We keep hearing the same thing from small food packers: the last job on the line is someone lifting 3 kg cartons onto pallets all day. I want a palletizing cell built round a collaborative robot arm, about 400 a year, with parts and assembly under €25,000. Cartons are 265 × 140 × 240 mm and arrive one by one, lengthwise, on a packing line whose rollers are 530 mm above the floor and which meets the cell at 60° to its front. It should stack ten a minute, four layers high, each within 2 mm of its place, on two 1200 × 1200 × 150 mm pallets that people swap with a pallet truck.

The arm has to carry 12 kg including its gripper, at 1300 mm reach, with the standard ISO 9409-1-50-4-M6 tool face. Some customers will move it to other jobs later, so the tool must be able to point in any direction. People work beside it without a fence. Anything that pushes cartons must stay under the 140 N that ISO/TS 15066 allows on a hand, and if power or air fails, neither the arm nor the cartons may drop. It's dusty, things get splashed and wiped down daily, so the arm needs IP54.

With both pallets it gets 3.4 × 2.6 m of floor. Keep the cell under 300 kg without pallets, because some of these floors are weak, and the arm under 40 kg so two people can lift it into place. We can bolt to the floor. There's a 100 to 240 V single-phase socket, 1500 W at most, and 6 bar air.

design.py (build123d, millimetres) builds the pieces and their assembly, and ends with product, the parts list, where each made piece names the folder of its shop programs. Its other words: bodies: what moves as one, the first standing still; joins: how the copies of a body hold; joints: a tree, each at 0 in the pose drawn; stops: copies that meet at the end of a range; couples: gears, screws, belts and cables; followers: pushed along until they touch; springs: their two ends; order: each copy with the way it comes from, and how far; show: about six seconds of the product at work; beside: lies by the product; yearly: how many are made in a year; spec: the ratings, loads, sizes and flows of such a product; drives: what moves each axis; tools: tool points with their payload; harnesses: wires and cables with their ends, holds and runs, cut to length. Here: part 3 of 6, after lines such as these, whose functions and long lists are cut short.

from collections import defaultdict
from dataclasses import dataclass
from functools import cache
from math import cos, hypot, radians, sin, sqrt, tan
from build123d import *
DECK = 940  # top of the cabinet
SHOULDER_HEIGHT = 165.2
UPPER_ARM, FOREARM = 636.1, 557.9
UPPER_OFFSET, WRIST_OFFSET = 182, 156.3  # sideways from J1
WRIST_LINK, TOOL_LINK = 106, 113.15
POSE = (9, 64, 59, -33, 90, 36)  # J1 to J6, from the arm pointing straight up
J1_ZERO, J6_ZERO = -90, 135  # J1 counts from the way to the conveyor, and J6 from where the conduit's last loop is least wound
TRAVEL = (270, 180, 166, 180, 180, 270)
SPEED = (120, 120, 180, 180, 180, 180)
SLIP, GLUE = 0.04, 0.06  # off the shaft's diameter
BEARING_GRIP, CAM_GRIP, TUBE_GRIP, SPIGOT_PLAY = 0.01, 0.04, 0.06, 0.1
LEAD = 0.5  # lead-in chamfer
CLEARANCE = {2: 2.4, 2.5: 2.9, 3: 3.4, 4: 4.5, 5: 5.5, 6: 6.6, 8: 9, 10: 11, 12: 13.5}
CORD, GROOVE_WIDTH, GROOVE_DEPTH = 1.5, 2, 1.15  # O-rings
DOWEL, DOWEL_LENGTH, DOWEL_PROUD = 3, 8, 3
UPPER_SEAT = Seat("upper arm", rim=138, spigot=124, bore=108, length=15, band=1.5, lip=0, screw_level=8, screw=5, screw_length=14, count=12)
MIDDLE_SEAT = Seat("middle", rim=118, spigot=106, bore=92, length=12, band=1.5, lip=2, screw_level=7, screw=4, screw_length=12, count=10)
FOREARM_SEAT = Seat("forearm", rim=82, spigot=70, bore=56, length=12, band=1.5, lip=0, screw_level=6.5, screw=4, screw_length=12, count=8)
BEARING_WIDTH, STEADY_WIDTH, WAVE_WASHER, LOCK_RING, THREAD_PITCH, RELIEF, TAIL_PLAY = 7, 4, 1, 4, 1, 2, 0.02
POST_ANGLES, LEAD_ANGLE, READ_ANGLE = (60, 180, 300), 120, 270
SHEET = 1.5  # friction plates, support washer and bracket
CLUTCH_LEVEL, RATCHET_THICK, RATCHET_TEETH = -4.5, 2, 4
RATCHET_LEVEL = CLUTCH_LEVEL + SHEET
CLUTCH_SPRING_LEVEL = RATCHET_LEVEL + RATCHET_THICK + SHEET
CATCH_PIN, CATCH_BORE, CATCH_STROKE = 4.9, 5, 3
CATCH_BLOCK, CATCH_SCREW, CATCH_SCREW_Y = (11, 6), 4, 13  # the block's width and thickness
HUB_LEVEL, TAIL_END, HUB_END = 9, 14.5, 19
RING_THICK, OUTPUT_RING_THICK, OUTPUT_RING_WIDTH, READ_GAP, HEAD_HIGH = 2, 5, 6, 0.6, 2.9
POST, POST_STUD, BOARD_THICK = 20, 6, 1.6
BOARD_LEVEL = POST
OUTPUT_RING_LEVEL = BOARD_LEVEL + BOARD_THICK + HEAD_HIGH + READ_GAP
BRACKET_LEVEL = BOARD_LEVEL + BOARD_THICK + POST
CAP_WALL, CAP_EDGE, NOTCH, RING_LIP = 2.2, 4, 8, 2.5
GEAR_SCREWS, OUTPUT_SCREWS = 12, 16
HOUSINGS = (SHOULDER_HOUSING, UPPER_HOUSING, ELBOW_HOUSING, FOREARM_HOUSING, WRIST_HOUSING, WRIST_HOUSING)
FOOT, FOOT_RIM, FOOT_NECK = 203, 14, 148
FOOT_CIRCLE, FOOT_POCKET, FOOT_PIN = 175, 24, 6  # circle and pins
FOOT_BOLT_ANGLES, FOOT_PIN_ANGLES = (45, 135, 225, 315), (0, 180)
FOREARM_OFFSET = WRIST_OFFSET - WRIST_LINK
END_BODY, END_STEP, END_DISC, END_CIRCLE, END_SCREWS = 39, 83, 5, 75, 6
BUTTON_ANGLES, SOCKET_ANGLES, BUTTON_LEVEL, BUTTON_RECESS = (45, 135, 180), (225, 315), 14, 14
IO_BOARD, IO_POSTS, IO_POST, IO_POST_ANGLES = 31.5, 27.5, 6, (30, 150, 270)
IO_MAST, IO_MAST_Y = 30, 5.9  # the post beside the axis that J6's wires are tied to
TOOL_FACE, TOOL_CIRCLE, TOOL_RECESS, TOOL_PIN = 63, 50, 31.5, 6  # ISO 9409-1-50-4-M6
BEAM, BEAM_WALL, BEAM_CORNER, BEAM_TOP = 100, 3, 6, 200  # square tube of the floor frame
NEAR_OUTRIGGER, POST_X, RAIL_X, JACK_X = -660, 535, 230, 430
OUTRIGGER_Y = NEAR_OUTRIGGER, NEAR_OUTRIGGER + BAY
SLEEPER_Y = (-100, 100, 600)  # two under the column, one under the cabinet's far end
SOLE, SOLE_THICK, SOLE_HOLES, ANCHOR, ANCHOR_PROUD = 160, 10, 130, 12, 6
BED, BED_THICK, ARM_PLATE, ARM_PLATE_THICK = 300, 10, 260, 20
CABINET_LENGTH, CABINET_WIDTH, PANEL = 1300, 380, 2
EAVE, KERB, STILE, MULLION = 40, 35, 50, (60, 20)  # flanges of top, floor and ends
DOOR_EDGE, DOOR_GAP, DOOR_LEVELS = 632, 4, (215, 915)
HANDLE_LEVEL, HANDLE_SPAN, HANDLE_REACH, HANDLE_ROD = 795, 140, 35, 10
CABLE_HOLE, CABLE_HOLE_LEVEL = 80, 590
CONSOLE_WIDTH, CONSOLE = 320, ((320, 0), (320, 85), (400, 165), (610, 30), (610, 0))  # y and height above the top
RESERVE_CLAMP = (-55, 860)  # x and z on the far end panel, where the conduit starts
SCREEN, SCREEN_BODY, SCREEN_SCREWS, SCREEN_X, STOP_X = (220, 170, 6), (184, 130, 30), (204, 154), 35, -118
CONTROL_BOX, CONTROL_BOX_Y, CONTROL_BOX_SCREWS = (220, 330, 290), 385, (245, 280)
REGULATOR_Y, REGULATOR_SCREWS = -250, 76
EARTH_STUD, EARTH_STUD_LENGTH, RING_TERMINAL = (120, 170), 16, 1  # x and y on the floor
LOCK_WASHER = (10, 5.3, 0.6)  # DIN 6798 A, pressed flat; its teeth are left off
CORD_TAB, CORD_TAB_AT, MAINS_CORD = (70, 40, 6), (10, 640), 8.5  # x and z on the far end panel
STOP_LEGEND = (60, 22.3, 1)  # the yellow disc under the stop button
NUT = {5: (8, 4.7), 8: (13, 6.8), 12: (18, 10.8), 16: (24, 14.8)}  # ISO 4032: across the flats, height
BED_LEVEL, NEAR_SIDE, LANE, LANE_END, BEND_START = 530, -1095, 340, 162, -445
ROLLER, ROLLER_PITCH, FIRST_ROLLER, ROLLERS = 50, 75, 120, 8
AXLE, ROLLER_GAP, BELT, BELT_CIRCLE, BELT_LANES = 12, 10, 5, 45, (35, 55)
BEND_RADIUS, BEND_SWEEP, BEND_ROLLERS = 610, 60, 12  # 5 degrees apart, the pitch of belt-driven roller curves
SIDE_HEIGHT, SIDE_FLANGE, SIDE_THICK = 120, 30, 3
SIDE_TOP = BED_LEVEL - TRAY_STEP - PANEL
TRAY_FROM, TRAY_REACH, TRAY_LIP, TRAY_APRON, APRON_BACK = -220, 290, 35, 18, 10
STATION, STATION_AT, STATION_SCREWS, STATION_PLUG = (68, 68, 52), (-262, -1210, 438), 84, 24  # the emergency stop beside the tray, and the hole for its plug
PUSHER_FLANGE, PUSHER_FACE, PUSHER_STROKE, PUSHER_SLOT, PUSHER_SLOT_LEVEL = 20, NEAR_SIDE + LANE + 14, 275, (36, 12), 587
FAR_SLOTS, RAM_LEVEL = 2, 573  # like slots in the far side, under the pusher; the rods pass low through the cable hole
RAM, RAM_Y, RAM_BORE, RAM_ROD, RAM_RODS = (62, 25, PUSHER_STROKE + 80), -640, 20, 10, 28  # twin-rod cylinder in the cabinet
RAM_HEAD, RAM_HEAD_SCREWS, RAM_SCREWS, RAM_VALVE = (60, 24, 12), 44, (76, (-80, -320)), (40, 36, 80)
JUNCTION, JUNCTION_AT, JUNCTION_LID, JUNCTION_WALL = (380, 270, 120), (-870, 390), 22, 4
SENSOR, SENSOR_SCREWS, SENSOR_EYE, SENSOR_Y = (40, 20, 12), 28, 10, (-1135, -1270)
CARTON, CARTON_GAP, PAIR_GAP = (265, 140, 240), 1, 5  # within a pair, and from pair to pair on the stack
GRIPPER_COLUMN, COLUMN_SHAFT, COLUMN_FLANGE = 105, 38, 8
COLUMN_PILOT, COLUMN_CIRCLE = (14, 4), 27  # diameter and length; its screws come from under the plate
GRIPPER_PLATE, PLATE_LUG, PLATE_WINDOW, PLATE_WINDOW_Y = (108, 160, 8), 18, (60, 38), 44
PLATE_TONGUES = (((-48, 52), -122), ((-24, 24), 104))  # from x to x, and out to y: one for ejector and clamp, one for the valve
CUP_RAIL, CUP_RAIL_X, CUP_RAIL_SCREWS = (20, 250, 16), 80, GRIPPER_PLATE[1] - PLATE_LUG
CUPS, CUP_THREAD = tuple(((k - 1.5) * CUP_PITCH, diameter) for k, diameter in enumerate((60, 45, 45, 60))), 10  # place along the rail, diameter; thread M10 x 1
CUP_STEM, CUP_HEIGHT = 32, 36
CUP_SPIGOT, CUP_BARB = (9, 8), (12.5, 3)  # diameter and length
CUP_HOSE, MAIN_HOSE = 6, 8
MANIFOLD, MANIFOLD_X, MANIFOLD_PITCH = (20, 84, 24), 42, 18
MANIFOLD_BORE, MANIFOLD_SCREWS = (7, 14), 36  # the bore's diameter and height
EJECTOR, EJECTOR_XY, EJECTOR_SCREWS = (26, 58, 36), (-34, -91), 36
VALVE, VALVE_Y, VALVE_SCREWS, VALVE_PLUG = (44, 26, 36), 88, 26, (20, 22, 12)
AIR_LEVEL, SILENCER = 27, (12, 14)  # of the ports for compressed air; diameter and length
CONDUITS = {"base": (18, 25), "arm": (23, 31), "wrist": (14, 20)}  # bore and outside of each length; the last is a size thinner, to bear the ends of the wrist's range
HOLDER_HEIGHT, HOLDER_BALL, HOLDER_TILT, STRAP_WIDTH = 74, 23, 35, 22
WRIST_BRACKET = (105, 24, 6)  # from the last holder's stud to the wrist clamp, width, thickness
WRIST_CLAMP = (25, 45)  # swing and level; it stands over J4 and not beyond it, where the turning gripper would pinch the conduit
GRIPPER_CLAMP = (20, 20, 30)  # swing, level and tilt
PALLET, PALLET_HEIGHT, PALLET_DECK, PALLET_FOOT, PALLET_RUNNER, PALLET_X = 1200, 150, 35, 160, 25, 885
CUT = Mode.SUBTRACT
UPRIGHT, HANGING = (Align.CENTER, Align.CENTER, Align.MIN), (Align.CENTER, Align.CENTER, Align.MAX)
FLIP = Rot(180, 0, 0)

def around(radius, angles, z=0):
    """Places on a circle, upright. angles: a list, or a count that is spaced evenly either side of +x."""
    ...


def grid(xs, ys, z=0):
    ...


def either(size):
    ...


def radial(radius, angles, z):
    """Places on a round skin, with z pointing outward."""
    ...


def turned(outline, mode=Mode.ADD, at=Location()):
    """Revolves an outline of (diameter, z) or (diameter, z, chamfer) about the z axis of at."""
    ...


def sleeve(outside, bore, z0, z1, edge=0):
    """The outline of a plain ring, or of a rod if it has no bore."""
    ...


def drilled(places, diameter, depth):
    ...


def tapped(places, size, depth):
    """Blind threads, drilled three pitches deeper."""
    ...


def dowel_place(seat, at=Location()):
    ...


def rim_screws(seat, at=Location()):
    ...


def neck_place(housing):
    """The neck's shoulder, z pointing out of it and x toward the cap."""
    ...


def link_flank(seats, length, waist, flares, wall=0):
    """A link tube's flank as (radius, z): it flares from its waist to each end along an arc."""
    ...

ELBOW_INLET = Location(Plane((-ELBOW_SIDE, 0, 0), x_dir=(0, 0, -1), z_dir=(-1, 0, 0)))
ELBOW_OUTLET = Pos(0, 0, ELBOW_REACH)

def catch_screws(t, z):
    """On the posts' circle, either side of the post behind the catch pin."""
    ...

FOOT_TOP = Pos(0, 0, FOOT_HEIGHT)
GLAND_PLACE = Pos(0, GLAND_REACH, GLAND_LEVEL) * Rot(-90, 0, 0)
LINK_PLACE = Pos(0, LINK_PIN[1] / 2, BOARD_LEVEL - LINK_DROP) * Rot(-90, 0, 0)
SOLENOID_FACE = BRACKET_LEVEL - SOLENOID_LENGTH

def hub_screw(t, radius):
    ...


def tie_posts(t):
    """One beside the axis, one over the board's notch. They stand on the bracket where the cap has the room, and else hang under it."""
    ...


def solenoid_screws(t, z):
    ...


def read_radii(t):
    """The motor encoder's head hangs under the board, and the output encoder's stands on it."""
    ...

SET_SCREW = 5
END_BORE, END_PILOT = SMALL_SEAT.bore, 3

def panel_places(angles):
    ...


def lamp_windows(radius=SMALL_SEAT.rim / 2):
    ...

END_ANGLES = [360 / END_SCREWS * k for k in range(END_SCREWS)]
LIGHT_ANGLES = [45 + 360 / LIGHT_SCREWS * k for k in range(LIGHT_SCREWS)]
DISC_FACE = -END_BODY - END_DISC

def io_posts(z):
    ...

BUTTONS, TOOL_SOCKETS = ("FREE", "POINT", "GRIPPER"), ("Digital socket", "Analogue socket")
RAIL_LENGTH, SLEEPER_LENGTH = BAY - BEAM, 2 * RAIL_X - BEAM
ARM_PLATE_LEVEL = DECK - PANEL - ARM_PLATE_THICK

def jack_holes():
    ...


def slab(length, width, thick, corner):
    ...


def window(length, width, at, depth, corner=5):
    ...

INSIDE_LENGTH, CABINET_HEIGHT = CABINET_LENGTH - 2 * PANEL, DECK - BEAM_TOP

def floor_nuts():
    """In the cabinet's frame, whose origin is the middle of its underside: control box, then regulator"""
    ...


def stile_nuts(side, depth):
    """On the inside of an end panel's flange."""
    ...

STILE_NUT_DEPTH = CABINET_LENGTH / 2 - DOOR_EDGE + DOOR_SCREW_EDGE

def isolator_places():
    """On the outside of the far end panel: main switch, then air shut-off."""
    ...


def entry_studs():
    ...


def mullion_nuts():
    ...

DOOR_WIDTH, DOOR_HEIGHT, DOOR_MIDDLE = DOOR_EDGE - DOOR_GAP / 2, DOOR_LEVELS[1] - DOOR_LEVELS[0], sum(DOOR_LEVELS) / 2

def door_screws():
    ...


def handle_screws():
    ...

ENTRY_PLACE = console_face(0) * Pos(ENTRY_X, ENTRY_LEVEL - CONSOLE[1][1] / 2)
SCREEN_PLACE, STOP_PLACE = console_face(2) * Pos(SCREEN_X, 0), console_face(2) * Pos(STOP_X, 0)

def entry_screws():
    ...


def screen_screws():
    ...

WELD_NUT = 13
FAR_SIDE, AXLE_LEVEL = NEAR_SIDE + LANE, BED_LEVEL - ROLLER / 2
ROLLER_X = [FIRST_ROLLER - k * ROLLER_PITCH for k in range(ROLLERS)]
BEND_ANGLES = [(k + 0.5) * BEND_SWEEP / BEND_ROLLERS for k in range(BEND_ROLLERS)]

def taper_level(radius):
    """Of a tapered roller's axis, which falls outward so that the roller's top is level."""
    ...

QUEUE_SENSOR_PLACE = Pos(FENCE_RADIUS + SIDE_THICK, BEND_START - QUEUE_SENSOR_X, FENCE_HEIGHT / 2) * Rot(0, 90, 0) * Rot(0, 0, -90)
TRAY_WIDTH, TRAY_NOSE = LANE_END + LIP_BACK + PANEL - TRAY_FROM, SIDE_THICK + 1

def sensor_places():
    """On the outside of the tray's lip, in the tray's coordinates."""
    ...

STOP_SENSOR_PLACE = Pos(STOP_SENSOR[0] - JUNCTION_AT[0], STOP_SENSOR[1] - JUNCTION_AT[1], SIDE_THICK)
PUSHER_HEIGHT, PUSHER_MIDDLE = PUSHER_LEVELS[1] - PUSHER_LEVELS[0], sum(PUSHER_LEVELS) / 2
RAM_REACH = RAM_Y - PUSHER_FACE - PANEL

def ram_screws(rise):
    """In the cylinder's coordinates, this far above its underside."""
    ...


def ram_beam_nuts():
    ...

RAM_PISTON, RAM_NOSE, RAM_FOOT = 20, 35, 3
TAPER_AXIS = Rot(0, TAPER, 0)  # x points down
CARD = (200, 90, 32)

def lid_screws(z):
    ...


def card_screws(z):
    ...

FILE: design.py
@cache
def make_junction_lid():
    length, height, _ = JUNCTION
    with BuildPart() as lid:
        slab(length, height, JUNCTION_LID, 10)
        fillet(lid.edges().group_by(Axis.Z)[-1], 3)
        window(length - 2 * JUNCTION_WALL, height - 2 * JUNCTION_WALL, FLIP, JUNCTION_LID - JUNCTION_WALL, 6)
        with Locations(*lid_screws(0)):
            Cylinder(10, JUNCTION_LID - 3, align=UPRIGHT)
        drilled(lid_screws(JUNCTION_LID), 11, JUNCTION_LID - 6)
        drilled(lid_screws(JUNCTION_LID), CLEARANCE[5], JUNCTION_LID)
    return lid.part


@cache
def make_roller_card():
    with BuildPart() as card:
        slab(*CARD, 3)
        slab(CARD[0] + 32, 30, 3, 3)
        drilled(card_screws(3), CLEARANCE[5], 3)
    return card.part


@cache
def make_sensor():
    with BuildPart() as sensor:
        slab(*SENSOR, 2)
        drilled([p * FLIP for p in grid(either(SENSOR_SCREWS), [0])], 3, 8)
    return sensor.part


# ================================================================ gripper; z = 0 is the tool flange's face
PLATE_TOP = -GRIPPER_COLUMN
RAIL_TOP = PLATE_TOP - GRIPPER_PLATE[2]
RAIL_BOTTOM = RAIL_TOP - CUP_RAIL[2]
GRIP_LEVEL = RAIL_BOTTOM - CUP_STEM - CUP_HEIGHT
FINE_PITCH, PORT_THREAD, COLUMN_THREAD = 1, 7, 10  # all ports are M10 x 1


def gripper_column_outline():
    pilot, end = COLUMN_PILOT[0] - SPIGOT_PLAY, PLATE_TOP - COLUMN_PILOT[1]
    return [(0, end), (pilot, end, LEAD), (pilot, PLATE_TOP), (COLUMN_SHAFT, PLATE_TOP, LEAD), (COLUMN_SHAFT, -COLUMN_FLANGE), (TOOL_FACE, -COLUMN_FLANGE, LEAD), (TOOL_FACE, 0, LEAD),
            (TOOL_RECESS - SPIGOT_PLAY, 0), (TOOL_RECESS - SPIGOT_PLAY, 5, LEAD), (0, 5)]


@cache
def make_gripper_column():
    with BuildPart() as column:
        turned(gripper_column_outline())
        drilled(around(TOOL_CIRCLE / 2, 4), CLEARANCE[6], COLUMN_FLANGE)
        drilled([Pos(TOOL_CIRCLE / 2, 0)], TOOL_PIN, COLUMN_FLANGE)
        tapped([p * FLIP for p in around(COLUMN_CIRCLE / 2, 4, PLATE_TOP)], 5, COLUMN_THREAD)
    return column.part


HOSE_CLAMP_PLACE, HOSE_CLAMP_SCREWS = Pos(20, -98) * Rot(0, 0, GRIPPER_CLAMP[0]), 52
MANIFOLD_PLACES, EJECTOR_PLACE, VALVE_PLACE = grid(either(2 * MANIFOLD_X)[::-1], [0]), Pos(*EJECTOR_XY), Pos(0, VALVE_Y) * Rot(0, 0, 180)


def rail_screws(z):
    return grid(either(2 * CUP_RAIL_X), either(CUP_RAIL_SCREWS), z)


def unit_screws(z):
    """They come from under the plate: into the column, the manifolds, the ejector and the valve."""
    return [*around(COLUMN_CIRCLE / 2, 4, z), *(at * p for at in MANIFOLD_PLACES for p in grid([0], either(MANIFOLD_SCREWS), z)),
            *(EJECTOR_PLACE * p for p in grid([0], either(EJECTOR_SCREWS), z)), *(VALVE_PLACE * p for p in grid(either(VALVE_SCREWS), [0], z))]


def clamp_screws(z):
    return [HOSE_CLAMP_PLACE * p for p in grid(either(HOSE_CLAMP_SCREWS), [0], z)]


@cache
def make_gripper_plate():
    """An open frame: two stringers and three cross bars, whose lugs reach out to the rails."""
    width, length, thick = GRIPPER_PLATE
    with BuildPart() as plate:
        with BuildSketch() as frame:
            Rectangle(width, length)
            with Locations(*grid([0], either(CUP_RAIL_SCREWS))):
                Rectangle(2 * CUP_RAIL_X + CUP_RAIL[0], PLATE_LUG)
            for (left, right), reach in PLATE_TONGUES:
                with Locations(((left + right) / 2, reach / 2)):
                    Rectangle(right - left, abs(reach))
            with Locations(*grid([0], either(2 * PLATE_WINDOW_Y))):
                Rectangle(*PLATE_WINDOW, mode=CUT)
            fillet(frame.vertices(), 5)
        extrude(amount=thick)
        drilled([Pos(0, 0, thick)], COLUMN_PILOT[0], thick)
        drilled(rail_screws(thick) + unit_screws(thick), CLEARANCE[5], thick)
        drilled(clamp_screws(thick), 5, thick)
    return plate.part


def cup_places(z):
    return grid([0], [y for y, _ in CUPS], z)


@cache
def make_cup_rail():
    """A stem goes into each hole from below, and its hose's fitting from above."""
    height = CUP_RAIL[2]
    with BuildPart() as rail:
        Box(*CUP_RAIL, align=UPRIGHT)
        fillet(rail.edges().filter_by(Axis.Y), 1)
        drilled(cup_places(height), CUP_THREAD, height)
        drilled(grid([0], either(CUP_RAIL_SCREWS), height), 5, height)
    return rail.part


def hexagon(across, z0, z1):
    with BuildSketch(Plane.XY.offset(z0)) as section:
        RegularPolygon(across / 2, 6, major_radius=False)
    extrude(section.sketch, z1 - z0)


@cache
def make_cup_stem():
    """z points to the cup, whose neck is buttoned over the barb."""
    spigot, barb, shoulder = CUP_SPIGOT[0], CUP_BARB[0], CUP_STEM + CUP_SPIGOT[1]
    tip = shoulder + CUP_BARB[1]
    with BuildPart() as stem:
        turned([(0, -PORT_THREAD), (CUP_THREAD, -PORT_THREAD), (CUP_THREAD, CUP_STEM), (spigot, CUP_STEM), (spigot, shoulder), (barb, shoulder), (barb, shoulder + 1), (spigot - 1, tip), (0, tip)])
        hexagon(14, 0, 5)
        hexagon(13, CUP_STEM - 5, CUP_STEM)
        drilled([Pos(0, 0, tip)], 5, tip + PORT_THREAD)
    return stem.part


@cache
def make_cup(diameter):
    """z points to the lip; the neck is stretched over the stem's spigot."""
    d, h, neck = diameter, CUP_HEIGHT, CUP_SPIGOT[0] - 0.2
    with BuildPart() as cup:
        turned([(neck, 0), (18, 0, 1), (21, h - 24), (0.55 * d, h - 20), (0.97 * d, h - 15, 1.5), (0.97 * d, h - 11, 1.5), (0.78 * d, h - 7), (d, h - 2), (d, h), (d - 5, h), (0.66 * d, h - 7), (0.84 * d, h - 13),
                (0.45 * d, h - 17), (CUP_BARB[0], h - 22), (CUP_BARB[0], CUP_SPIGOT[1]), (neck, CUP_SPIGOT[1])])
    return cup.part


FITTING_LENGTH, PORT_STUB = 18, 10
ELBOW_MOUTH = Pos(0, 0, 20) * Rot(0, 90, 0) * Pos(0, 0, 16)


@cache
def make_fitting(bore):
    """A push-in fitting, or without a bore a plug."""
    with BuildPart() as fitting:
        hexagon(13, 0, 5)
        turned(sleeve(CUP_THREAD, 0, -PORT_THREAD, 0))
        if bore:
            turned([(0, 5), (12, 5), (12, FITTING_LENGTH - 3, 0.5), (9, FITTING_LENGTH - 3), (9, FITTING_LENGTH - 1.5), (12, FITTING_LENGTH - 1.5), (12, FITTING_LENGTH), (0, FITTING_LENGTH)])
            drilled([Pos(0, 0, FITTING_LENGTH)], bore, FITTING_LENGTH + PORT_THREAD)
    return fitting.part


@cache
def make_elbow_fitting():
    level, reach = ELBOW_MOUTH.position.Z, ELBOW_MOUTH.position.X
    with BuildPart() as fitting:
        hexagon(13, 0, 3)
        turned([(0, -PORT_THREAD), (CUP_THREAD, -PORT_THREAD), (CUP_THREAD, 3), (12, 3), (12, level), (0, level)])
        turned(sleeve(14, 0, -reach - 7, 0, 1), at=ELBOW_MOUTH)
        drilled([ELBOW_MOUTH], MAIN_HOSE, reach + 4)
        drilled([Pos(0, 0, level)], CUP_HOSE, level + PORT_THREAD)
    return fitting.part


@cache
def make_silencer():
    diameter, length = SILENCER
    with BuildPart() as silencer:
        hexagon(13, 0, 4)
        turned([(0, -PORT_THREAD), (CUP_THREAD, -PORT_THREAD), (CUP_THREAD, 4), (diameter, 4), (diameter - 3, length, 1), (0, length)])
    return silencer.part


MANIFOLD_OUTLETS = grid([0], [(k - 1.5) * MANIFOLD_PITCH for k in range(len(CUPS))], MANIFOLD[2])
MANIFOLD_ENDS = [Pos(0, side * MANIFOLD[1] / 2, MANIFOLD_BORE[1]) * Rot(-side * 90, 0, 0) for side in (-1, 1)]


@cache
def make_manifold():
    with BuildPart() as block:
        Box(*MANIFOLD, align=UPRIGHT)
        chamfer(block.edges().filter_by(Axis.Y), 1)
        drilled(MANIFOLD_ENDS[:1], MANIFOLD_BORE[0], MANIFOLD[1])
        drilled(MANIFOLD_OUTLETS + MANIFOLD_ENDS, CUP_THREAD, PORT_THREAD + 1)
        drilled([p * FLIP for p in grid([0], either(MANIFOLD_SCREWS))], 5, 9)
    return block.part


def air_port(unit, x):
    """On the face that looks toward the column."""
    return Pos(x, unit[1] / 2, AIR_LEVEL) * Rot(-90, 0, 0)


# each port, and the hose that it takes
EJECTOR_PORTS = {"suction": (air_port(EJECTOR, 6), CUP_HOSE), "blow-off": (air_port(EJECTOR, -6), CUP_HOSE), "vacuum": (Pos(EJECTOR[0] / 2, 20, MANIFOLD_BORE[1]) * Rot(0, 90, 0), MAIN_HOSE)}
VALVE_PORTS = {"suction": (air_port(VALVE, 3), CUP_HOSE), "blow-off": (air_port(VALVE, 15), CUP_HOSE), "supply": (air_port(VALVE, -13), MAIN_HOSE)}
EJECTOR_EXHAUST, VALVE_EXHAUST, VALVE_PLUG_PLACE = Pos(0, 18, EJECTOR[2]), Pos(12, 0, VALVE[2]), Pos(-9, 0, VALVE[2])
VALVE_LEAD = VALVE_PLUG_PLACE * Pos(0, VALVE_PLUG[1] / 2, VALVE_PLUG[2] / 2) * Rot(-90, 0, 0)


def air_unit(size, ports, exhaust, screws):
    slab(*size, 3)
    fillet(edges().group_by(Axis.Z)[-1], 2)
    for port, hose in ports.values():
        turned(sleeve(hose + 5, 0, -2, PORT_STUB, 0.5), at=port)
    drilled([exhaust], CUP_THREAD, PORT_THREAD + 1)
    drilled([p * FLIP for p in screws], 5, 9)


@cache
def make_ejector():
    with BuildPart() as ejector:
        air_unit(EJECTOR, EJECTOR_PORTS, EJECTOR_EXHAUST, grid([0], either(EJECTOR_SCREWS)))
    return ejector.part


@cache
def make_ejector_valve():
    with BuildPart() as valve:
        air_unit(VALVE, VALVE_PORTS, VALVE_EXHAUST, grid(either(VALVE_SCREWS), [0]))
        with BuildSketch(Plane(VALVE_PLUG_PLACE * Pos(0, 0, -2))):
            RectangleRounded(*VALVE_PLUG[:2], 3)
        extrude(amount=VALVE_PLUG[2] + 2)
    return valve.part


HOSE_CLAMP_LEVEL = 28


def clamp_ring(level=HOSE_CLAMP_LEVEL, tilt=0):
    """Its middle; z is the conduit's way."""
    return Pos(0, 0, level) * Rot(90 - tilt, 0, 0)


@cache
def make_hose_clamp(bore, level=HOSE_CLAMP_LEVEL, tilt=0):
    ring = clamp_ring(level, tilt)
    with BuildPart() as clamp:
        slab(HOSE_CLAMP_SCREWS + 14, 24, 6, 4)
        with Locations(ring):
            Cylinder(bore / 2 + 3.5, 24 - tilt / 5)
        Box(0.8 * bore + 1, 24 - tilt / 2, level, align=UPRIGHT)
        drilled([ring * Pos(0, 0, 24)], bore, 48)
        drilled(grid(either(HOSE_CLAMP_SCREWS), [0], 6), CLEARANCE[5], 6)
    return clamp.part


# ================================================================ conduit holders and load
def link_radius(link, z):
    first, low, high, last = link_flank(*link)
    (r, start), (rim, end) = (low, first) if z < low[1] else (high, last)
    if low[1] <= z <= high[1]:
        return r
    arc = ((end - start) ** 2 + (rim - r) ** 2) / (2 * (rim - r))
    return r + arc - sqrt(arc ** 2 - (z - start) ** 2)


STRAP_THICK, STRAP_PAD, STUD = 0.8, 10, 8


def strap_pad(link, level):
    return Pos(link_radius(link, level) + STRAP_PAD, 0) * Rot(0, 90, 0)


@cache
def make_strap(link, level):
    """z = 0 is its middle; the holder stands on the pad at +x, and the lock lies opposite."""
    (low, high), r = (2 * link_radius(link, level + z) for z in either(STRAP_WIDTH)), link_radius(link, level)
    with BuildPart() as strap:
        turned([(0, -STRAP_WIDTH / 2), (low + 2 * STRAP_THICK, -STRAP_WIDTH / 2), (high + 2 * STRAP_THICK, STRAP_WIDTH / 2), (0, STRAP_WIDTH / 2)])
        Box(r + STRAP_PAD, 30, STRAP_WIDTH, align=(Align.MIN, Align.CENTER, Align.CENTER))
        with Locations(Pos(-r - 4, 0) * Rot(90, 0, 0)):
            Cylinder(5, 30)
        turned([(0, -STRAP_WIDTH / 2), (low, -STRAP_WIDTH / 2), (high, STRAP_WIDTH / 2), (0, STRAP_WIDTH / 2)], CUT)
        drilled([strap_pad(link, level)], STUD, STRAP_PAD - 1)
    return strap.part


def holder_ring(tilt):
    return Pos(HOLDER_BALL, 0) * Rot(0, -tilt, 0) * Pos(HOLDER_HEIGHT - HOLDER_BALL, 0)

@cache
def make_holder(tilt=0, spacer=0):
    """Stands on x = 0; the conduit runs along z. The head is locked on its ball, at the elbow leaning forward."""
    ring, bore = holder_ring(tilt), CONDUITS["arm"][1]
    with BuildPart() as holder:
        with Locations(Rot(0, 90, 0)):
            Cylinder(8, HOLDER_BALL, align=UPRIGHT)
            Cylinder(STUD / 2, STRAP_PAD - 1.5 + spacer, align=HANGING)
        with Locations(Pos(HOLDER_BALL, 0)):
            Sphere(12)
        turned(sleeve(34, 0, HOLDER_BALL - HOLDER_HEIGHT + 5, -bore / 2, 3), at=ring * Rot(0, 90, 0))
        turned(sleeve(bore + 18, 0, -18, 18, 2), at=ring)
        drilled([ring * Pos(0, 0, 18)], bore, 36)
    return holder.part


WRIST_CLAMP_PLACE = Pos(0, -WRIST_BRACKET[0]) * Rot(0, 0, WRIST_CLAMP[0])


def wrist_clamp_screws(z):
    return [WRIST_CLAMP_PLACE * p for p in grid(either(HOSE_CLAMP_SCREWS), [0], z)]


@cache
def make_wrist_bracket():
    """Lies under the last holder, whose stud is at the origin."""
    reach, width, thick = WRIST_BRACKET
    with BuildPart() as bracket:
        with BuildSketch() as outline:
            with Locations((0, width / 2)):
                Rectangle(width, reach + width / 2, align=(Align.CENTER, Align.MAX))
            with Locations(WRIST_CLAMP_PLACE):
                Rectangle(HOSE_CLAMP_SCREWS + 14, width)
            fillet(outline.vertices(), 4)
        extrude(amount=thick)
        drilled([Pos(0, 0, thick)], CLEARANCE[STUD], thick)
        drilled(wrist_clamp_screws(thick), 5, thick)
    return bracket.part


@cache
def make_carton():
    with BuildPart() as carton:
        Box(*CARTON, align=UPRIGHT)
        chamfer(carton.edges(), 2)
        with Locations((0, 0, CARTON[2])):
            Box(CARTON[0], 1.5, 1, align=HANGING, mode=CUT)
    return carton.part


@cache
def make_pallet():
    feet, foot = [k * (PALLET - PALLET_FOOT) / 2 for k in (-1, 0, 1)], PALLET_HEIGHT - PALLET_DECK
    with BuildPart() as pallet:
        with BuildSketch(Plane.XY.offset(foot)):
            RectangleRounded(PALLET, PALLET, 25)
            with GridLocations(80, 80, 11, 11):
                Rectangle(52, 52, mode=CUT)
        extrude(amount=PALLET_DECK)
        with BuildSketch(Plane.XY.offset(foot)):
            with Locations(*grid(feet, feet)):
                RectangleRounded(PALLET_FOOT, PALLET_FOOT, 25)
        extrude(amount=-foot, taper=3)
        with BuildSketch():
            with Locations(*grid(feet, [0])):
                RectangleRounded(PALLET_FOOT - 14, PALLET - 14, 18)
        extrude(amount=PALLET_RUNNER)
    return pallet.part


# ================================================================ where each copy sits, and the order in which it gets there
PLACES, BODIES = defaultdict(list), {"cell": []}
JOINS, JOINTS, COUPLES, FOLLOWERS, SPRINGS, STOPS, DRIVES, ORDER, HARNESSES = ([] for _ in range(9))
UP, DOWN = (0, 0, 1), (0, 0, -1)


def point(at, x=0, y=0, z=0):
    return [round(v, 4) for v in (at * Pos(x, y, z)).position]


def way(at, x=0, y=0, z=1):
    return [round(v, 6) for v in (at * Pos(x, y, z)).position - at.position]


def place(name, body, *places):
    """Enters copies of a piece on a body, and gives their names."""
    first = len(PLACES[name])
    PLACES[name] += places
    names = [f"{name}-{first + k + 1}" for k in range(len(places))]
    BODIES.setdefault(body, []).extend(names)
    return names


def put(copies, at, direction=UP, travel=40):
    return {"put": list(copies), "from": way(at, *direction), "travel": travel}


def group(name, steps, at, direction=UP, travel=40):
    return [{"group": name, "steps": steps}, put(["@" + name], at, direction, travel)]


def driven(name, body, places, travel=20):
    """Screws or pins that each go in along their own axis."""
    return [put(place(name, body, p), p, UP, travel) for p in places]


def facing(origin, z, x):
    return Location(Plane(origin, x_dir=x, z_dir=z))


FOOT_AT = Pos(0, 0, DECK)
SHOULDER = FOOT_AT * Pos(0, 0, SHOULDER_HEIGHT) * Rot(0, 0, J1_ZERO + POSE[0])
UPPER = SHOULDER * Rot(0, POSE[1], 0) * Pos(0, -UPPER_OFFSET, 0)
FORE = UPPER * Pos(0, UPPER_OFFSET - FOREARM_OFFSET, UPPER_ARM) * Rot(0, POSE[2], 0)
WRIST_1 = FORE * Pos(0, -WRIST_LINK, FOREARM) * Rot(0, POSE[3], 0)
WRIST_2 = WRIST_1 * Pos(0, 0, WRIST_LINK) * Rot(0, 0, POSE[4])
CROSSINGS = (SHOULDER * facing((0, 0, 0), UP, (0, -1, 0)), UPPER * facing((0, 0, 0), (0, -1, 0), UP), UPPER * facing((0, 0, UPPER_ARM), (0, -1, 0), DOWN),
             FORE * facing((0, 0, FOREARM), (0, 1, 0), DOWN), WRIST_1 * facing((0, 0, 0), DOWN, (0, 1, 0)), WRIST_2 * facing((0, 0, 0), (0, 1, 0), DOWN))
JOINT_AT = [c * Pos(0, 0, -h.joint.front) for c, h in zip(CROSSINGS, HOUSINGS)]
NECK_AT = [at * neck_place(h) for at, h in zip(JOINT_AT, HOUSINGS)]
UPPER_TUBE_AT, ELBOW_AT = NECK_AT[1], FORE * Rot(0, 0, 90)
FOREARM_TUBE_AT = ELBOW_AT * ELBOW_OUTLET
END_AT = JOINT_AT[5] * Rot(0, 0, J6_ZERO + POSE[5])
OUTPUT_AT = (FOOT_AT * FOOT_TOP, NECK_AT[0], ELBOW_AT * ELBOW_INLET, NECK_AT[4], NECK_AT[5], END_AT)  # each flange sits on this spigot
HOUSING_BODY = ("shoulder", "upper arm", "upper arm", "forearm", "wrist 1", "wrist 2")
OUTPUT_BODY = ("cell", "shoulder", "forearm", "wrist 1", "wrist 2", "tool")
AXIS_SENSE = (1, -1, -1, 1, -1, 1)  # of each axis along its housing's z
PARTS = [{} for _ in HOUSINGS]  # each joint's copies, by what they are


def build_drive(k):
    """Stator, gear, shaft and rotor go into the housing from the front; the output flange closes it."""
    h, at, out, own = HOUSINGS[k], JOINT_AT[k], OUTPUT_AT[k], PARTS[k]
    j, t, fixed, output, rotor = h.joint, h.joint.stack, HOUSING_BODY[k], OUTPUT_BODY[k], f"J{k + 1} rotor"

    def one(what, size, body, where):
        own[what] = place(f"{what} {size.name}", body, where)[0]
        return own[what]

    def bearing(what, z, body):
        own[what] = place(f"Shaft bearing inner ring {t.name}", rotor, at * Pos(0, 0, z)) + place(f"Shaft bearing outer ring {t.name}", body, at * Pos(0, 0, z))
        return own[what]

    own["housing"] = place(h.name, fixed, at)[0]
    gear = [one("Flexspline", j, fixed, at), one("Output bearing outer ring", j, fixed, at), one("Output bearing inner ring", j, output, out), one("Circular spline", j, output, out), one("Wave generator", j, rotor, at)]
    plate = [{"put": [one("Bearing plate", j, fixed, at)]},
             put(bearing("rear", j.z_bearing, fixed), at, DOWN),
             {"put": [one("Snap ring", t, fixed, at * Pos(0, 0, j.z_bearing))], "in_place": "opened"},
             put([one("Plate O-ring", j, fixed, at * Pos(0, 0, j.z_gear + GROOVE_DEPTH / 2))], at, DOWN, 15)]
    drive = [{"put": gear},
             put([one("Motor shaft", j, rotor, at)], at, UP, j.deck),
             put(bearing("front", j.z_hub - BEARING_WIDTH, output), at, DOWN),
             *group(f"J{k + 1} bearing plate", plate, at, UP, j.deck),
             put([one("Motor rotor", j, rotor, at)], at, UP, j.deck),
             put([one("Rotor lock ring", t, rotor, at * Pos(0, 0, j.z_step))], at, UP, j.deck)]
    flange = [{"put": [one("Output flange", j, output, out)]},
              put([one("Cable tube", j, output, out)], at, DOWN, j.length),
              put([one("Wave washer", t, output, at * Pos(0, 0, j.z_output))], at, UP, j.length),
              {"put": [one("Flange O-ring", j, output, at * Pos(0, 0, j.z_output + 3 + GROOVE_WIDTH / 2))], "in_place": "opened"}]
    screw = f"Gear screw M{j.screw}, thread lock"
    JOINS.extend([[own["Motor shaft"], own["Wave generator"], "press"], [own["Motor shaft"], own["front"][0], "press"], [own["Motor shaft"], own["rear"][0], "press"], [own["Motor shaft"], own["Motor rotor"], "glue"],
                  [own["Bearing plate"], own["rear"][1], "press"], [own["Cable tube"], own["Output flange"], "press"], [own["housing"], one("Motor stator", j, fixed, at), "glue"],
                  [own["housing"], one("Shaft seal", j, fixed, at), "press"]])
    return [{"put": [own["housing"]]},
            put([own["Motor stator"]], at, DOWN, j.deck),
            *group(f"J{k + 1} drive", drive, at, DOWN, j.length),
            put(place(screw, fixed, *(at * p * FLIP for p in around(j.gear_circle / 2, GEAR_SCREWS, j.z_ring))), at, DOWN, 2 * j.gear_screw),
            put([own["Shaft seal"]], at, DOWN),
            *group(f"J{k + 1} flange", flange, at, DOWN, j.length),
            put(place(screw, output, *(out * p * FLIP for p in around(j.output_circle / 2, OUTPUT_SCREWS, j.z_floor))), at, DOWN, 2 * j.gear_screw)]


def build_brake(k):
    """Brake, encoders, board and bracket go in from the back. The brake is drawn released, as it is while the arm runs. Without current the spring drops the catch pin
    among the ratchet's teeth, and the ratchet slips between its friction plates until the rotor stands. To release it, the motor first turns the tooth off the pin."""
    j, own, axis = HOUSINGS[k].joint, PARTS[k], f"J{k + 1}"
    t, at, fixed, output = j.stack, JOINT_AT[k] * Pos(0, 0, j.deck), HOUSING_BODY[k], OUTPUT_BODY[k]
    ratchet, catch, rotor = (f"{axis} {what}" for what in ("ratchet", "catch", "rotor"))
    on_catch = Pos(-t.catch, 0)

    def one(what, body, z, where=Location(), size=t):
        own[what] = place(f"{what} {size.name}" if size else what, body, at * Pos(0, 0, z) * where)[0]
        return own[what]

    def posts(length, z, radius=t.posts, lock="thread lock"):
        return put(place(f"Post M3x{length}, {lock}", fixed, *(at * p for p in around(radius, POST_ANGLES, z))), at, UP, 80)

    clutch = [one("Friction plate", rotor, CLUTCH_LEVEL), one("Ratchet", ratchet, RATCHET_LEVEL), one("Friction plate", rotor, RATCHET_LEVEL + RATCHET_THICK),
              one("Clutch spring", rotor, CLUTCH_SPRING_LEVEL, size=j), one("Support washer", rotor, t.washer_level)]
    steady = [one("Tube bearing outer ring", rotor, HUB_END - STEADY_WIDTH), one("Tube bearing inner ring", output, HUB_END - STEADY_WIDTH)]
    hub = [{"put": [one("Encoder hub", rotor, 0)]}, put([one("Motor encoder ring", rotor, TAIL_END)], at), put(steady, at),
           *driven("Ring screw, thread lock", rotor, [at * p for p in hub_screw(t, t.flats / 2 + SET_SCREW)], 12)]
    board = [{"put": [one("Driver board", fixed, BOARD_LEVEL)]},
             put([one("Motor encoder head", fixed, BOARD_LEVEL, Rot(0, 0, READ_ANGLE) * Pos(read_radii(t)[0], 0) * FLIP, None)], at, DOWN, 10),
             put([one("Output encoder head", fixed, BOARD_LEVEL + BOARD_THICK, Rot(0, 0, READ_ANGLE) * Pos(read_radii(t)[1], 0), None)], at, UP, 10)]
    ties = [at * Pos(0, 0, BRACKET_LEVEL) * p for p in tie_posts(t)]
    own["ties"] = place("Tie post", fixed, *ties)
    bracket = [{"put": [one("Cable bracket", fixed, BRACKET_LEVEL)]},
               *(put([copy], p, DOWN, 10) for copy, p in zip(own["ties"], ties)),
               put([one("Brake solenoid", fixed, BRACKET_LEVEL, on_catch, None), one("Solenoid plunger", catch, BOARD_LEVEL, on_catch, None)], at, DOWN),
               put(place("Solenoid screw, thread lock", fixed, *(at * p for p in solenoid_screws(t, BRACKET_LEVEL + SHEET))), at),
               put([one("Brake spring", fixed, BOARD_LEVEL, on_catch, None)], at, DOWN),
               put([one("Catch pin", catch, 0, on_catch, None)], at, DOWN),
               put([one("Link pin", catch, 0, on_catch * LINK_PLACE * FLIP, None)], at * LINK_PLACE, UP, 8)]
    steps = [*(put([copy], at, UP, 80) for copy in clutch),
             {"put": [one("Circlip", rotor, HUB_LEVEL)], "in_place": "opened"},
             put([one("Catch block", fixed, 0)], at, UP, 80),
             put(place("Joint screw M4, thread lock", fixed, *(at * p for p in catch_screws(t, CATCH_BLOCK[1]))), at, UP, 80),
             *group(f"{axis} encoder hub", hub, at, UP, 80),
             posts(POST, 0),
             *group(f"{axis} board", board, at, UP, 80),
             posts(POST, BOARD_LEVEL + BOARD_THICK),
             put([one("Output encoder ring", output, OUTPUT_RING_LEVEL, Rot(0, 0, READ_ANGLE))], at, UP, 80),
             *driven("Ring screw, thread lock", output, [at * p for p in radial((t.tube - SLIP) / 2 + SET_SCREW, [READ_ANGLE], OUTPUT_RING_LEVEL + OUTPUT_RING_THICK / 2)], 8),
             *group(f"{axis} bracket", bracket, at, UP, 80)]
    if j.own_posts:  # what touches the cap has a nylon patch: thread lock cracks PC-ABS
        steps += [put(place("Cap screw, nylon patch", fixed, *(at * p for p in around(t.posts, POST_ANGLES, BRACKET_LEVEL + SHEET))), at), posts(j.cap_post, 0, j.cap_circle, "nylon patch")]
    else:
        steps.append(posts(j.cap_post, BRACKET_LEVEL + SHEET, lock="nylon patch"))
    JOINS.extend([*([p, own["Cable bracket"], "press"] for p in own["ties"]), [own["Motor encoder ring"], own["Encoder hub"], "glue"], [steady[0], own["Encoder hub"], "glue"],
                  [own["Link pin"], own["Catch pin"], "press"], [own["Solenoid plunger"], own["Link pin"], "linked"],
                  [own["Motor encoder head"], own["Driver board"], "solder"], [own["Output encoder head"], own["Driver board"], "solder"]])
    JOINTS.extend([{"name": catch, "type": "slide", "on": fixed, "moves": catch, "at": point(at * on_catch, z=SOLENOID_FACE), "axis": way(at), "range": [-CATCH_STROKE, 0]},
                   {"name": ratchet, "type": "hinge", "on": rotor, "moves": ratchet, "at": point(at, z=RATCHET_LEVEL + RATCHET_THICK / 2), "axis": way(at), "holds_by": [own["Friction plate"], own["Ratchet"]]}])
    SPRINGS.append({"copy": own["Brake spring"], "from": [fixed, point(at * on_catch, z=SOLENOID_FACE)], "to": [catch, point(at * on_catch, z=BOARD_LEVEL)]})
    DRIVES.append({"joint": catch, "by": [own["Brake solenoid"], own["Solenoid plunger"]], "rated": 2, "peak": 4, "speed": 100})
    return steps


def build_joint(k):
    """One joint as a group, its axis and its drive."""
    j, at, own, axis = HOUSINGS[k].joint, JOINT_AT[k], PARTS[k], f"J{k + 1}"
    on, moves = (OUTPUT_BODY[k], HOUSING_BODY[k]) if k < 2 else (HOUSING_BODY[k], OUTPUT_BODY[k])
    hinge = {"type": "hinge", "at": point(at, z=j.z_race), "axis": way(at, z=AXIS_SENSE[k])}
    JOINTS.extend([{"name": axis, "on": on, "moves": moves, **hinge, "range": [-TRAVEL[k] - POSE[k], TRAVEL[k] - POSE[k]]},
                   {"name": f"{axis} rotor", "on": HOUSING_BODY[k], "moves": f"{axis} rotor", **hinge}])
    steps = build_drive(k) + build_brake(k)
    COUPLES.append({"follows": f"{axis} rotor", "drive": axis, "ratio": (j.ratio + 1) * (-1 if k < 2 else 1), "between": [own["Wave generator"], own["Flexspline" if k < 2 else "Circular spline"]], "unit": True})
    DRIVES.append({"joint": axis, "by": [own["Motor stator"], own["Motor rotor"]], "rated": j.rated, "peak": j.peak, "speed": SPEED[k], "brake": True})
    return steps


BANDS = []


def fastened(seat, at, body, rim):
    """The radial screws of a seat. Its band is stretched over them later."""
    BANDS.extend(place(f"Band {seat.name}", body, at))
    JOINS.append([BANDS[-1], rim, "press"])  # held by its own stretch
    return driven(f"Joint screw M{seat.screw}, thread lock", body, rim_screws(seat, at))


def doweled(k, host):
    """The pin that sets joint k's zero, pressed into the spigot of host."""
    at = dowel_place(HOUSINGS[k].joint.seat, OUTPUT_AT[k])
    pin = place("Zero pin", OUTPUT_BODY[k], at * Pos(0, 0, DOWEL_PROUD - DOWEL_LENGTH))
    JOINS.append([pin[0], host, "press"])
    return put(pin, at, UP, 15)


def on_output(k):
    return fastened(HOUSINGS[k].joint.seat, OUTPUT_AT[k], OUTPUT_BODY[k], PARTS[k]["Output flange"])


def build_end_module():
    at = END_AT
    housing, flange, board = (place(n, "tool", at * p)[0] for n, p in (("End housing", Pos()), ("Tool flange", Pos()), ("Tool board", Pos(0, 0, -END_BODY + END_PILOT + IO_POST))))
    *screws, mast = (at * p for p in io_posts(-END_BODY + END_PILOT + IO_POST + BOARD_THICK))
    PARTS.append({"housing": housing, "flange": flange, "board": board, "mast": place(f"Post M3x{IO_MAST}, nylon patch", "tool", mast)[0]})
    inside = [{"put": [flange]},
              put(place(f"Post M3x{IO_POST}, nylon patch", "tool", *(at * p for p in io_posts(-END_BODY + END_PILOT))), at),
              put([board], at),
              put(place("Cap screw, nylon patch", "tool", *screws), at),
              put([PARTS[-1]["mast"]], at)]
    windows = [at * p for p in lamp_windows(END_STEP / 2 - 0.2)]
    pipes = place("Light pipe", "tool", *windows)
    JOINS.extend([pipe, housing, "press"] for pipe in pipes)
    return [{"put": [housing]}, doweled(5, housing), *(put([pipe], p, UP, 12) for pipe, p in zip(pipes, windows)),
            *driven("Push button", "tool", [at * p for p in panel_places(BUTTON_ANGLES)]),
            *(step for name, p in zip(TOOL_SOCKETS, panel_places(SOCKET_ANGLES)) for step in driven(name, "tool", [at * p])),
            *group("tool flange", inside, at, DOWN, 60),
            put(place("Flange screw, thread lock", "tool", *(at * p * FLIP for p in around(END_CIRCLE / 2, END_ANGLES, DISC_FACE))), at, DOWN),
            put(place("Light ring", "tool", at), at, DOWN),
            put(place("Cap screw, nylon patch", "tool", *(at * p * FLIP for p in around(END_CIRCLE / 2, LIGHT_ANGLES, DISC_FACE - 2))), at, DOWN)]


def build_arm(foot):
    """From the foot outward; each joint is built aside."""
    joints = [build_joint(k) for k in range(6)]
    upper_tube, = place("Upper arm tube", "upper arm", UPPER_TUBE_AT)
    elbow, = place("Elbow", "forearm", ELBOW_AT)
    forearm_tube, = place("Forearm tube", "forearm", FOREARM_TUBE_AT)
    housing = [own["housing"] for own in PARTS]
    ORDER.extend([doweled(0, foot),
                  *group("J1", joints[0], JOINT_AT[0]), *on_output(0), doweled(1, housing[0]),
                  *group("J2", joints[1], JOINT_AT[1]), *on_output(1),
                  put([upper_tube], UPPER_TUBE_AT), *fastened(UPPER_SEAT, UPPER_TUBE_AT, "upper arm", upper_tube),
                  *group("J3", joints[2], UPPER_TUBE_AT), *fastened(MIDDLE_SEAT, NECK_AT[2], "upper arm", upper_tube),
                  *group("elbow", [{"put": [elbow]}, doweled(2, elbow)], JOINT_AT[2], DOWN), *on_output(2),
                  put([forearm_tube], FOREARM_TUBE_AT), *fastened(FOREARM_SEAT, FOREARM_TUBE_AT, "forearm", forearm_tube),
                  *group("J4", joints[3], FOREARM_TUBE_AT), *fastened(FOREARM_SEAT, NECK_AT[3], "forearm", forearm_tube),
                  *group("J5", [*joints[4], doweled(3, housing[4])], JOINT_AT[3], DOWN), *on_output(3),
                  *group("J6", [*joints[5], doweled(4, housing[5])], JOINT_AT[4], DOWN), *on_output(4),
                  *group("end module", build_end_module(), END_AT, DOWN), *on_output(5)])
    ORDER.extend({"put": [band], "in_place": "opened"} for band in BANDS)
    for h, at, body in zip(HOUSINGS, JOINT_AT, HOUSING_BODY):
        j = h.joint
        ORDER.extend([put(place(f"Cap ring {j.name}", body, at), at, UP, 80), put(place(f"Cap {j.name}", body, at), at, UP, 60),
                      put(place("Cap screw, nylon patch", body, *(at * p for p in around(j.cap_circle, POST_ANGLES, j.z_boss + CAP_WALL))), at)])


def welded(*pairs):
    """TIG welds."""
    JOINS.extend([a, b, "weld"] for a, b in pairs)


def fixed(name, at, direction=UP, travel=60):
    """One piece of the cell: its copy, and the step that puts it."""
    copy, = place(name, "cell", at)
    return copy, put([copy], at, direction, travel)


def clinched(host, places):
    nuts = place("Clinch nut", "cell", *places)
    JOINS.extend([nut, host, "press"] for nut in nuts)
    return [put([nut], p, UP, 6) for nut, p in zip(nuts, places)]


def screwed(length, places, body="cell"):
    """Those on a moving body are locked."""
    return put(place(f"Panel screw M5x{length}" + ", thread lock" * (body != "cell"), body, *places), places[0], UP, length + 4)


def with_nuts(name, at, nuts, onto=UP, travel=60):
    """A sheet piece gets its nuts on the bench, and is then put in place."""
    copy, = place(name, "cell", at)
    return copy, group(f"{copy} with nuts", [{"put": [copy]}, *clinched(copy, nuts)], at, onto, travel)


CELL = {}  # the copies that cables end on or pass
WORLD = Location()


def build_stand():
    middle, steps, beams, anchors = BEAM_TOP - BEAM / 2, [], [], []
    for y in OUTRIGGER_Y:
        at, posts = facing((-POST_X, y, middle), (1, 0, 0), UP), []
        for x in either(2 * POST_X):
            (sole, first), (post, second) = fixed("Sole plate", Pos(x, y)), fixed("Stand post", facing((x, y, SOLE_THICK), UP, (x, 0, 0)))
            steps += [first, second]
            posts.append(post)
            welded((sole, post))
            anchors += place("Floor anchor", "cell", *(Pos(x, y) * p for p in grid(either(SOLE_HOLES), either(SOLE_HOLES))))
            JOINS.extend([anchor, sole, "rests"] for anchor in anchors[-4:])
        beam, = place("Outrigger", "cell", at)
        nuts, jacks = place("Weld nut", "cell", *(at * p for p in jack_holes())), place("Levelling jack", "cell", *grid(either(2 * JACK_X), [y]))
        locks = place("Jack lock nut", "cell", *(at * p * Pos(0, 0, WELD_NUT) for p in jack_holes()))
        steps += group(f"{beam} with jacks", [{"put": [beam]}, put(nuts, WORLD, DOWN), put(locks, WORLD, DOWN), put(jacks, WORLD, DOWN, 70)], WORLD, UP, 150)
        welded(*((beam, other) for other in posts + nuts))
        beams.append(beam)
    rails = place("Stand rail", "cell", *(facing((x, NEAR_OUTRIGGER + BEAM / 2, middle), (0, 1, 0), UP) for x in either(2 * RAIL_X)))
    sleepers = place("Sleeper", "cell", *(facing((-SLEEPER_LENGTH / 2, y, middle), (1, 0, 0), UP) for y in SLEEPER_Y))
    stack = [fixed(name, Pos(0, 0, z)) for name, z in (("Bed plate", BEAM_TOP), ("Column", BEAM_TOP + BED_THICK))]
    (bed, _), (column, _) = stack
    welded(*((a, b) for a in rails for b in beams + sleepers), *((bed, s) for s in sleepers[:2]), (bed, column))
    ORDER.extend([*steps, put(rails, WORLD, UP, 120), put(sleepers, WORLD, UP, 120), *(step for _, step in stack), put(anchors, WORLD, UP, 20)])
    CELL.update(beams=[beams[0], sleepers[2]], column=column)


CABINET_AT = Pos(0, 0, BEAM_TOP)
CONSOLE_AT = Pos(0, 0, DECK)
END_PANELS_AT = [facing((0, side * CABINET_LENGTH / 2, BEAM_TOP), (0, -side, 0), UP) for side in (-1, 1)]
CONTROL_BOX_AT, REGULATOR_AT = Pos(0, CONTROL_BOX_Y, BEAM_TOP + PANEL), Pos(0, REGULATOR_Y, BEAM_TOP + PANEL)

RAM_AT = facing((0, RAM_Y, RAM_LEVEL), (0, -1, 0), (1, 0, 0))
EARTH_AT = [CABINET_AT * Pos(*EARTH_STUD), *(END_PANELS_AT[1] * p for p in entry_studs())]
ISOLATOR_AT, SHUT_OFF_AT = (END_PANELS_AT[1] * p for p in isolator_places())
CORD_CLAMP_AT = Pos(CORD_TAB_AT[0], INSIDE_LENGTH / 2 - CORD_TAB[1] / 2, CORD_TAB_AT[1]) * FLIP
RESERVE_CLAMP_AT = facing((RESERVE_CLAMP[0] - HOSE_CLAMP_LEVEL, INSIDE_LENGTH / 2 - CORD_TAB[0] / 2, RESERVE_CLAMP[1]), (1, 0, 0), (0, 1, 0))


def build_cabinet():
    floor, floor_steps = with_nuts("Cabinet floor", CABINET_AT * Rot(0, 0, 90), [CABINET_AT * p * FLIP for p in floor_nuts()], UP, DECK)
    plate, plate_step = fixed("Arm plate", Pos(0, 0, ARM_PLATE_LEVEL))
    at = facing((0, 0, RAM_LEVEL - RAM[1] / 2), DOWN, (0, -1, 0))
    beam, beam_steps = with_nuts("Pusher beam", at, [at * p for p in ram_beam_nuts()], DOWN)
    tabs = place("Cord tab", "cell", CORD_CLAMP_AT * FLIP, RESERVE_CLAMP_AT * FLIP)
    ends = [with_nuts(name, at, [at * p for p in stile_nuts(side, STILE_NUT_DEPTH)], DOWN) for name, at, side in zip(("Cabinet end", "Cabinet far end"), END_PANELS_AT, (1, -1))]
    CELL["earth"] = place("Earth stud", "cell", *EARTH_AT)
    for stud, at, (host, steps) in zip(CELL["earth"], EARTH_AT, ((floor, floor_steps), ends[1], ends[1])):
        JOINS.append([stud, host, "press"])
        steps[0]["steps"].append(put([stud], at, DOWN, 20))
    top, top_step = fixed("Cabinet top", facing((0, 0, DECK), DOWN, (0, 1, 0)), DOWN)
    at = facing((CABINET_WIDTH / 2, 0, BEAM_TOP), (-1, 0, 0), UP)
    mullion, mullion_steps = with_nuts("Mullion", at, [at * p for p in mullion_nuts()], DOWN)
    back, back_step = fixed("Cabinet back", facing((-CABINET_WIDTH / 2, 0, DOOR_MIDDLE), (-1, 0, 0), (0, 1, 0)))
    hood, hood_steps = with_nuts("Console hood", CONSOLE_AT, [CONSOLE_AT * p * Pos(0, 0, -PANEL) * FLIP for p in entry_screws() + screen_screws()])
    cheeks = place("Console cheek", "cell", *(facing((x, 0, DECK), (1, 0, 0), (0, 1, 0)) for x in (-CONSOLE_WIDTH / 2, CONSOLE_WIDTH / 2 - PANEL)))
    welded((CELL["column"], plate), *((floor, beam) for beam in CELL["beams"]), *((end, other) for end, _ in ends for other in (floor, top)), (mullion, floor), (mullion, top), (back, floor), (back, top),
           (hood, top), *((cheek, hood) for cheek in cheeks), (beam, CELL["column"]), *((tab, ends[1][0]) for tab in tabs))
    ORDER.extend([*floor_steps, *beam_steps, plate_step, *ends[0][1], *ends[1][1], put(tabs, WORLD, (0, -1, 0), 20), top_step, *mullion_steps, back_step, *hood_steps, put(cheeks, WORLD)])
    CELL.update(top=top, plate=plate, hood=hood)


def fit_cabinet():
    through_door = [CABINET_WIDTH, 0, 0]
    ORDER.extend({"put": place("Grommet", "cell", at * Pos(CABLE_HOLE_LEVEL - BEAM_TOP, 0)), "in_place": "opened"} for at in END_PANELS_AT)
    for name, at, screws, foot in (("Control box", CONTROL_BOX_AT, floor_nuts()[:4], 3), ("Air regulator", REGULATOR_AT, floor_nuts()[4:], 3)):
        CELL[name], = place(name, "cell", at)
        screws = place("Panel screw M5x8", "cell", *(CABINET_AT * p * Pos(0, 0, PANEL + foot) for p in screws))
        ORDER.extend([{"put": [CELL[name]], "path": [[0, 0, KERB + 10], through_door]}, {"put": screws, "path": [[0, 0, CONTROL_BOX[2] + 20], through_door]}])
    for name, at, lift in (("Cord clamp", CORD_CLAMP_AT, 20), ("Reserve clamp", RESERVE_CLAMP_AT, 55)):
        CELL[name], = place(name, "cell", at)
        screws = place("Panel screw M5x12", "cell", *(at * p for p in grid(either(HOSE_CLAMP_SCREWS), [0], 6)))
        ORDER.extend({"put": copies, "path": [way(at, z=lift), [0, -2 * STILE, 0], through_door]} for copies in ([CELL[name]], screws))
    for name, at in (("Main switch", ISOLATOR_AT), ("Air shut-off", SHUT_OFF_AT)):
        (_, handle), (CELL[name], _) = fixed(f"{name} handle", at, UP, 30), fixed(name, at)
        ORDER.extend([handle, {"put": [CELL[name]], "path": [[0, -2 * STILE, 0], through_door]}])
    on_terminal = PANEL + NUT[5][1] + RING_TERMINAL
    ORDER.extend({"put": place(name, "cell", at * Pos(0, 0, z)), "path": [way(at, z=2 * STILE), through_door]}
                 for at in EARTH_AT for name, z in (("Earth nut", PANEL), ("Toothed lock washer", on_terminal), ("Earth nut", on_terminal + LOCK_WASHER[2])))
    CELL["ram"], CELL["rods"] = place("Pusher cylinder", "cell", RAM_AT) + place("Pusher rods", "pusher", RAM_AT)
    ORDER.extend([{"put": [CELL["ram"], CELL["rods"]], "path": [[0, 0, CABLE_HOLE_LEVEL - RAM_LEVEL], [0, RAM_REACH + STILE + 10, 0], through_door]},
                  {"put": place("Panel screw M5x8", "cell", *(RAM_AT * p for p in ram_screws(RAM_FOOT))), "path": [[0, 0, RAM[1] + RAM_VALVE[1] + 20], through_door]}])
    (_, button), (CELL["stop"], _) = fixed("Stop button", CONSOLE_AT * STOP_PLACE * Pos(0, 0, STOP_LEGEND[2]), UP, 30), fixed("Stop contacts", CONSOLE_AT * STOP_PLACE)
    ORDER.extend([fixed("Stop legend", CONSOLE_AT * STOP_PLACE, UP, 30)[1], button, {"put": [CELL["stop"]], "path": [way(STOP_PLACE, z=-18), [-STOP_X, 0, 0], [0, 0, -250], through_door]}])
    for name, at, screws in (("Touch panel", SCREEN_PLACE, screen_screws()), ("Cable entry", ENTRY_PLACE, entry_screws())):
        CELL[name], step = fixed(name, CONSOLE_AT * at, UP, 40)
        ORDER.extend([step, screwed(12, [CONSOLE_AT * p * Pos(0, 0, SCREEN[2]) for p in screws])])


def close_cabinet():
    for y in either(DOOR_WIDTH + DOOR_GAP):
        at = facing((CABINET_WIDTH / 2, y, DOOR_MIDDLE), (1, 0, 0), (0, 1, 0))
        door, = place("Door", "cell", at)
        steps = [{"put": [door]}, fixed("Handle", at * Pos(0, HANDLE_LEVEL - DOOR_MIDDLE, PANEL))[1], screwed(12, [at * p * Pos(0, 0, -PANEL) * FLIP for p in handle_screws()])]
        ORDER.extend([*group(f"{door} with handle", steps, at), screwed(8, [at * p for p in door_screws()])])


def bolt_foot():
    pins = place("Foot pin", "cell", *(FOOT_AT * p for p in around(FOOT_CIRCLE / 2, FOOT_PIN_ANGLES, -PANEL - 10)))
    JOINS.extend([pin, CELL["plate"], "press"] for pin in pins)
    foot, = place("Foot", "cell", FOOT_AT)
    CELL["gland"], gland = fixed("Arm cable gland", FOOT_AT * GLAND_PLACE, UP, 20)
    seats = [FOOT_AT * p for p in around(FOOT_CIRCLE / 2, FOOT_BOLT_ANGLES, FOOT_RIM)]
    ORDER.extend([put(pins, WORLD), put([foot], WORLD), put(place("Foot washer", "cell", *seats), WORLD, UP, 80), put(place("Foot bolt, thread lock", "cell", *(p * Pos(0, 0, 2) for p in seats)), WORLD, UP, 110), gland])
    return foot


BEND_AT = Pos(BEND_START, NEAR_SIDE - BEND_RADIUS) * Rot(0, 0, 90)
ROLLERS_AT = [facing((x, NEAR_SIDE, AXLE_LEVEL), (0, 1, 0), (1, 0, 0)) for x in ROLLER_X] + [BEND_AT * p for p in radial(BEND_RADIUS, BEND_ANGLES, taper_level(BEND_RADIUS))]
ROLLER_AXES = ROLLERS_AT[:ROLLERS] + [at * TAPER_AXIS for at in ROLLERS_AT[ROLLERS:]]
FENCE_AT = BEND_AT * Pos(0, 0, SIDE_TOP)
QUEUE_SENSOR_AT = FENCE_AT * QUEUE_SENSOR_PLACE
TRAY_AT = facing((TRAY_FROM + TRAY_WIDTH / 2, NEAR_SIDE, SIDE_TOP), UP, (0, -1, 0))
STOP_PLATE_AT = facing((LANE_END, *JUNCTION_AT), (1, 0, 0), (0, 1, 0))
JUNCTION_BOX_AT = STOP_PLATE_AT * Pos(0, 0, SIDE_THICK)
SENSORS_AT = [TRAY_AT * p for p in sensor_places()]

STOP_SENSOR_AT = STOP_PLATE_AT * STOP_SENSOR_PLACE
STOP_STATION_AT = Pos(*STATION_AT)

PUSHER_AT = facing((0, PUSHER_FACE, PUSHER_MIDDLE), (0, 1, 0), (1, 0, 0))


def belt_ends(k):
    """The middles of the two grooves that belt k runs in, on roller k and the next."""
    return [(at * Pos(0, 0, LANE - BELT_LANES[k % 2])).position for at in ROLLER_AXES[k:k + 2]]


def belt_span(k):
    a, b = belt_ends(k)
    return (a - b).length


def axle_bolts(at, ends):
    return driven("Axle bolt, thread lock", "cell", [at * p * Pos(0, 0, SIDE_THICK) for p in ends])


def near_bolt(at):
    """Brought up from below, behind the tray's apron."""
    return {"put": place("Axle bolt, thread lock", "cell", at * FLIP * Pos(0, 0, SIDE_THICK)), "path": [[0, -50, 0], [0, 0, -SIDE_HEIGHT]]}
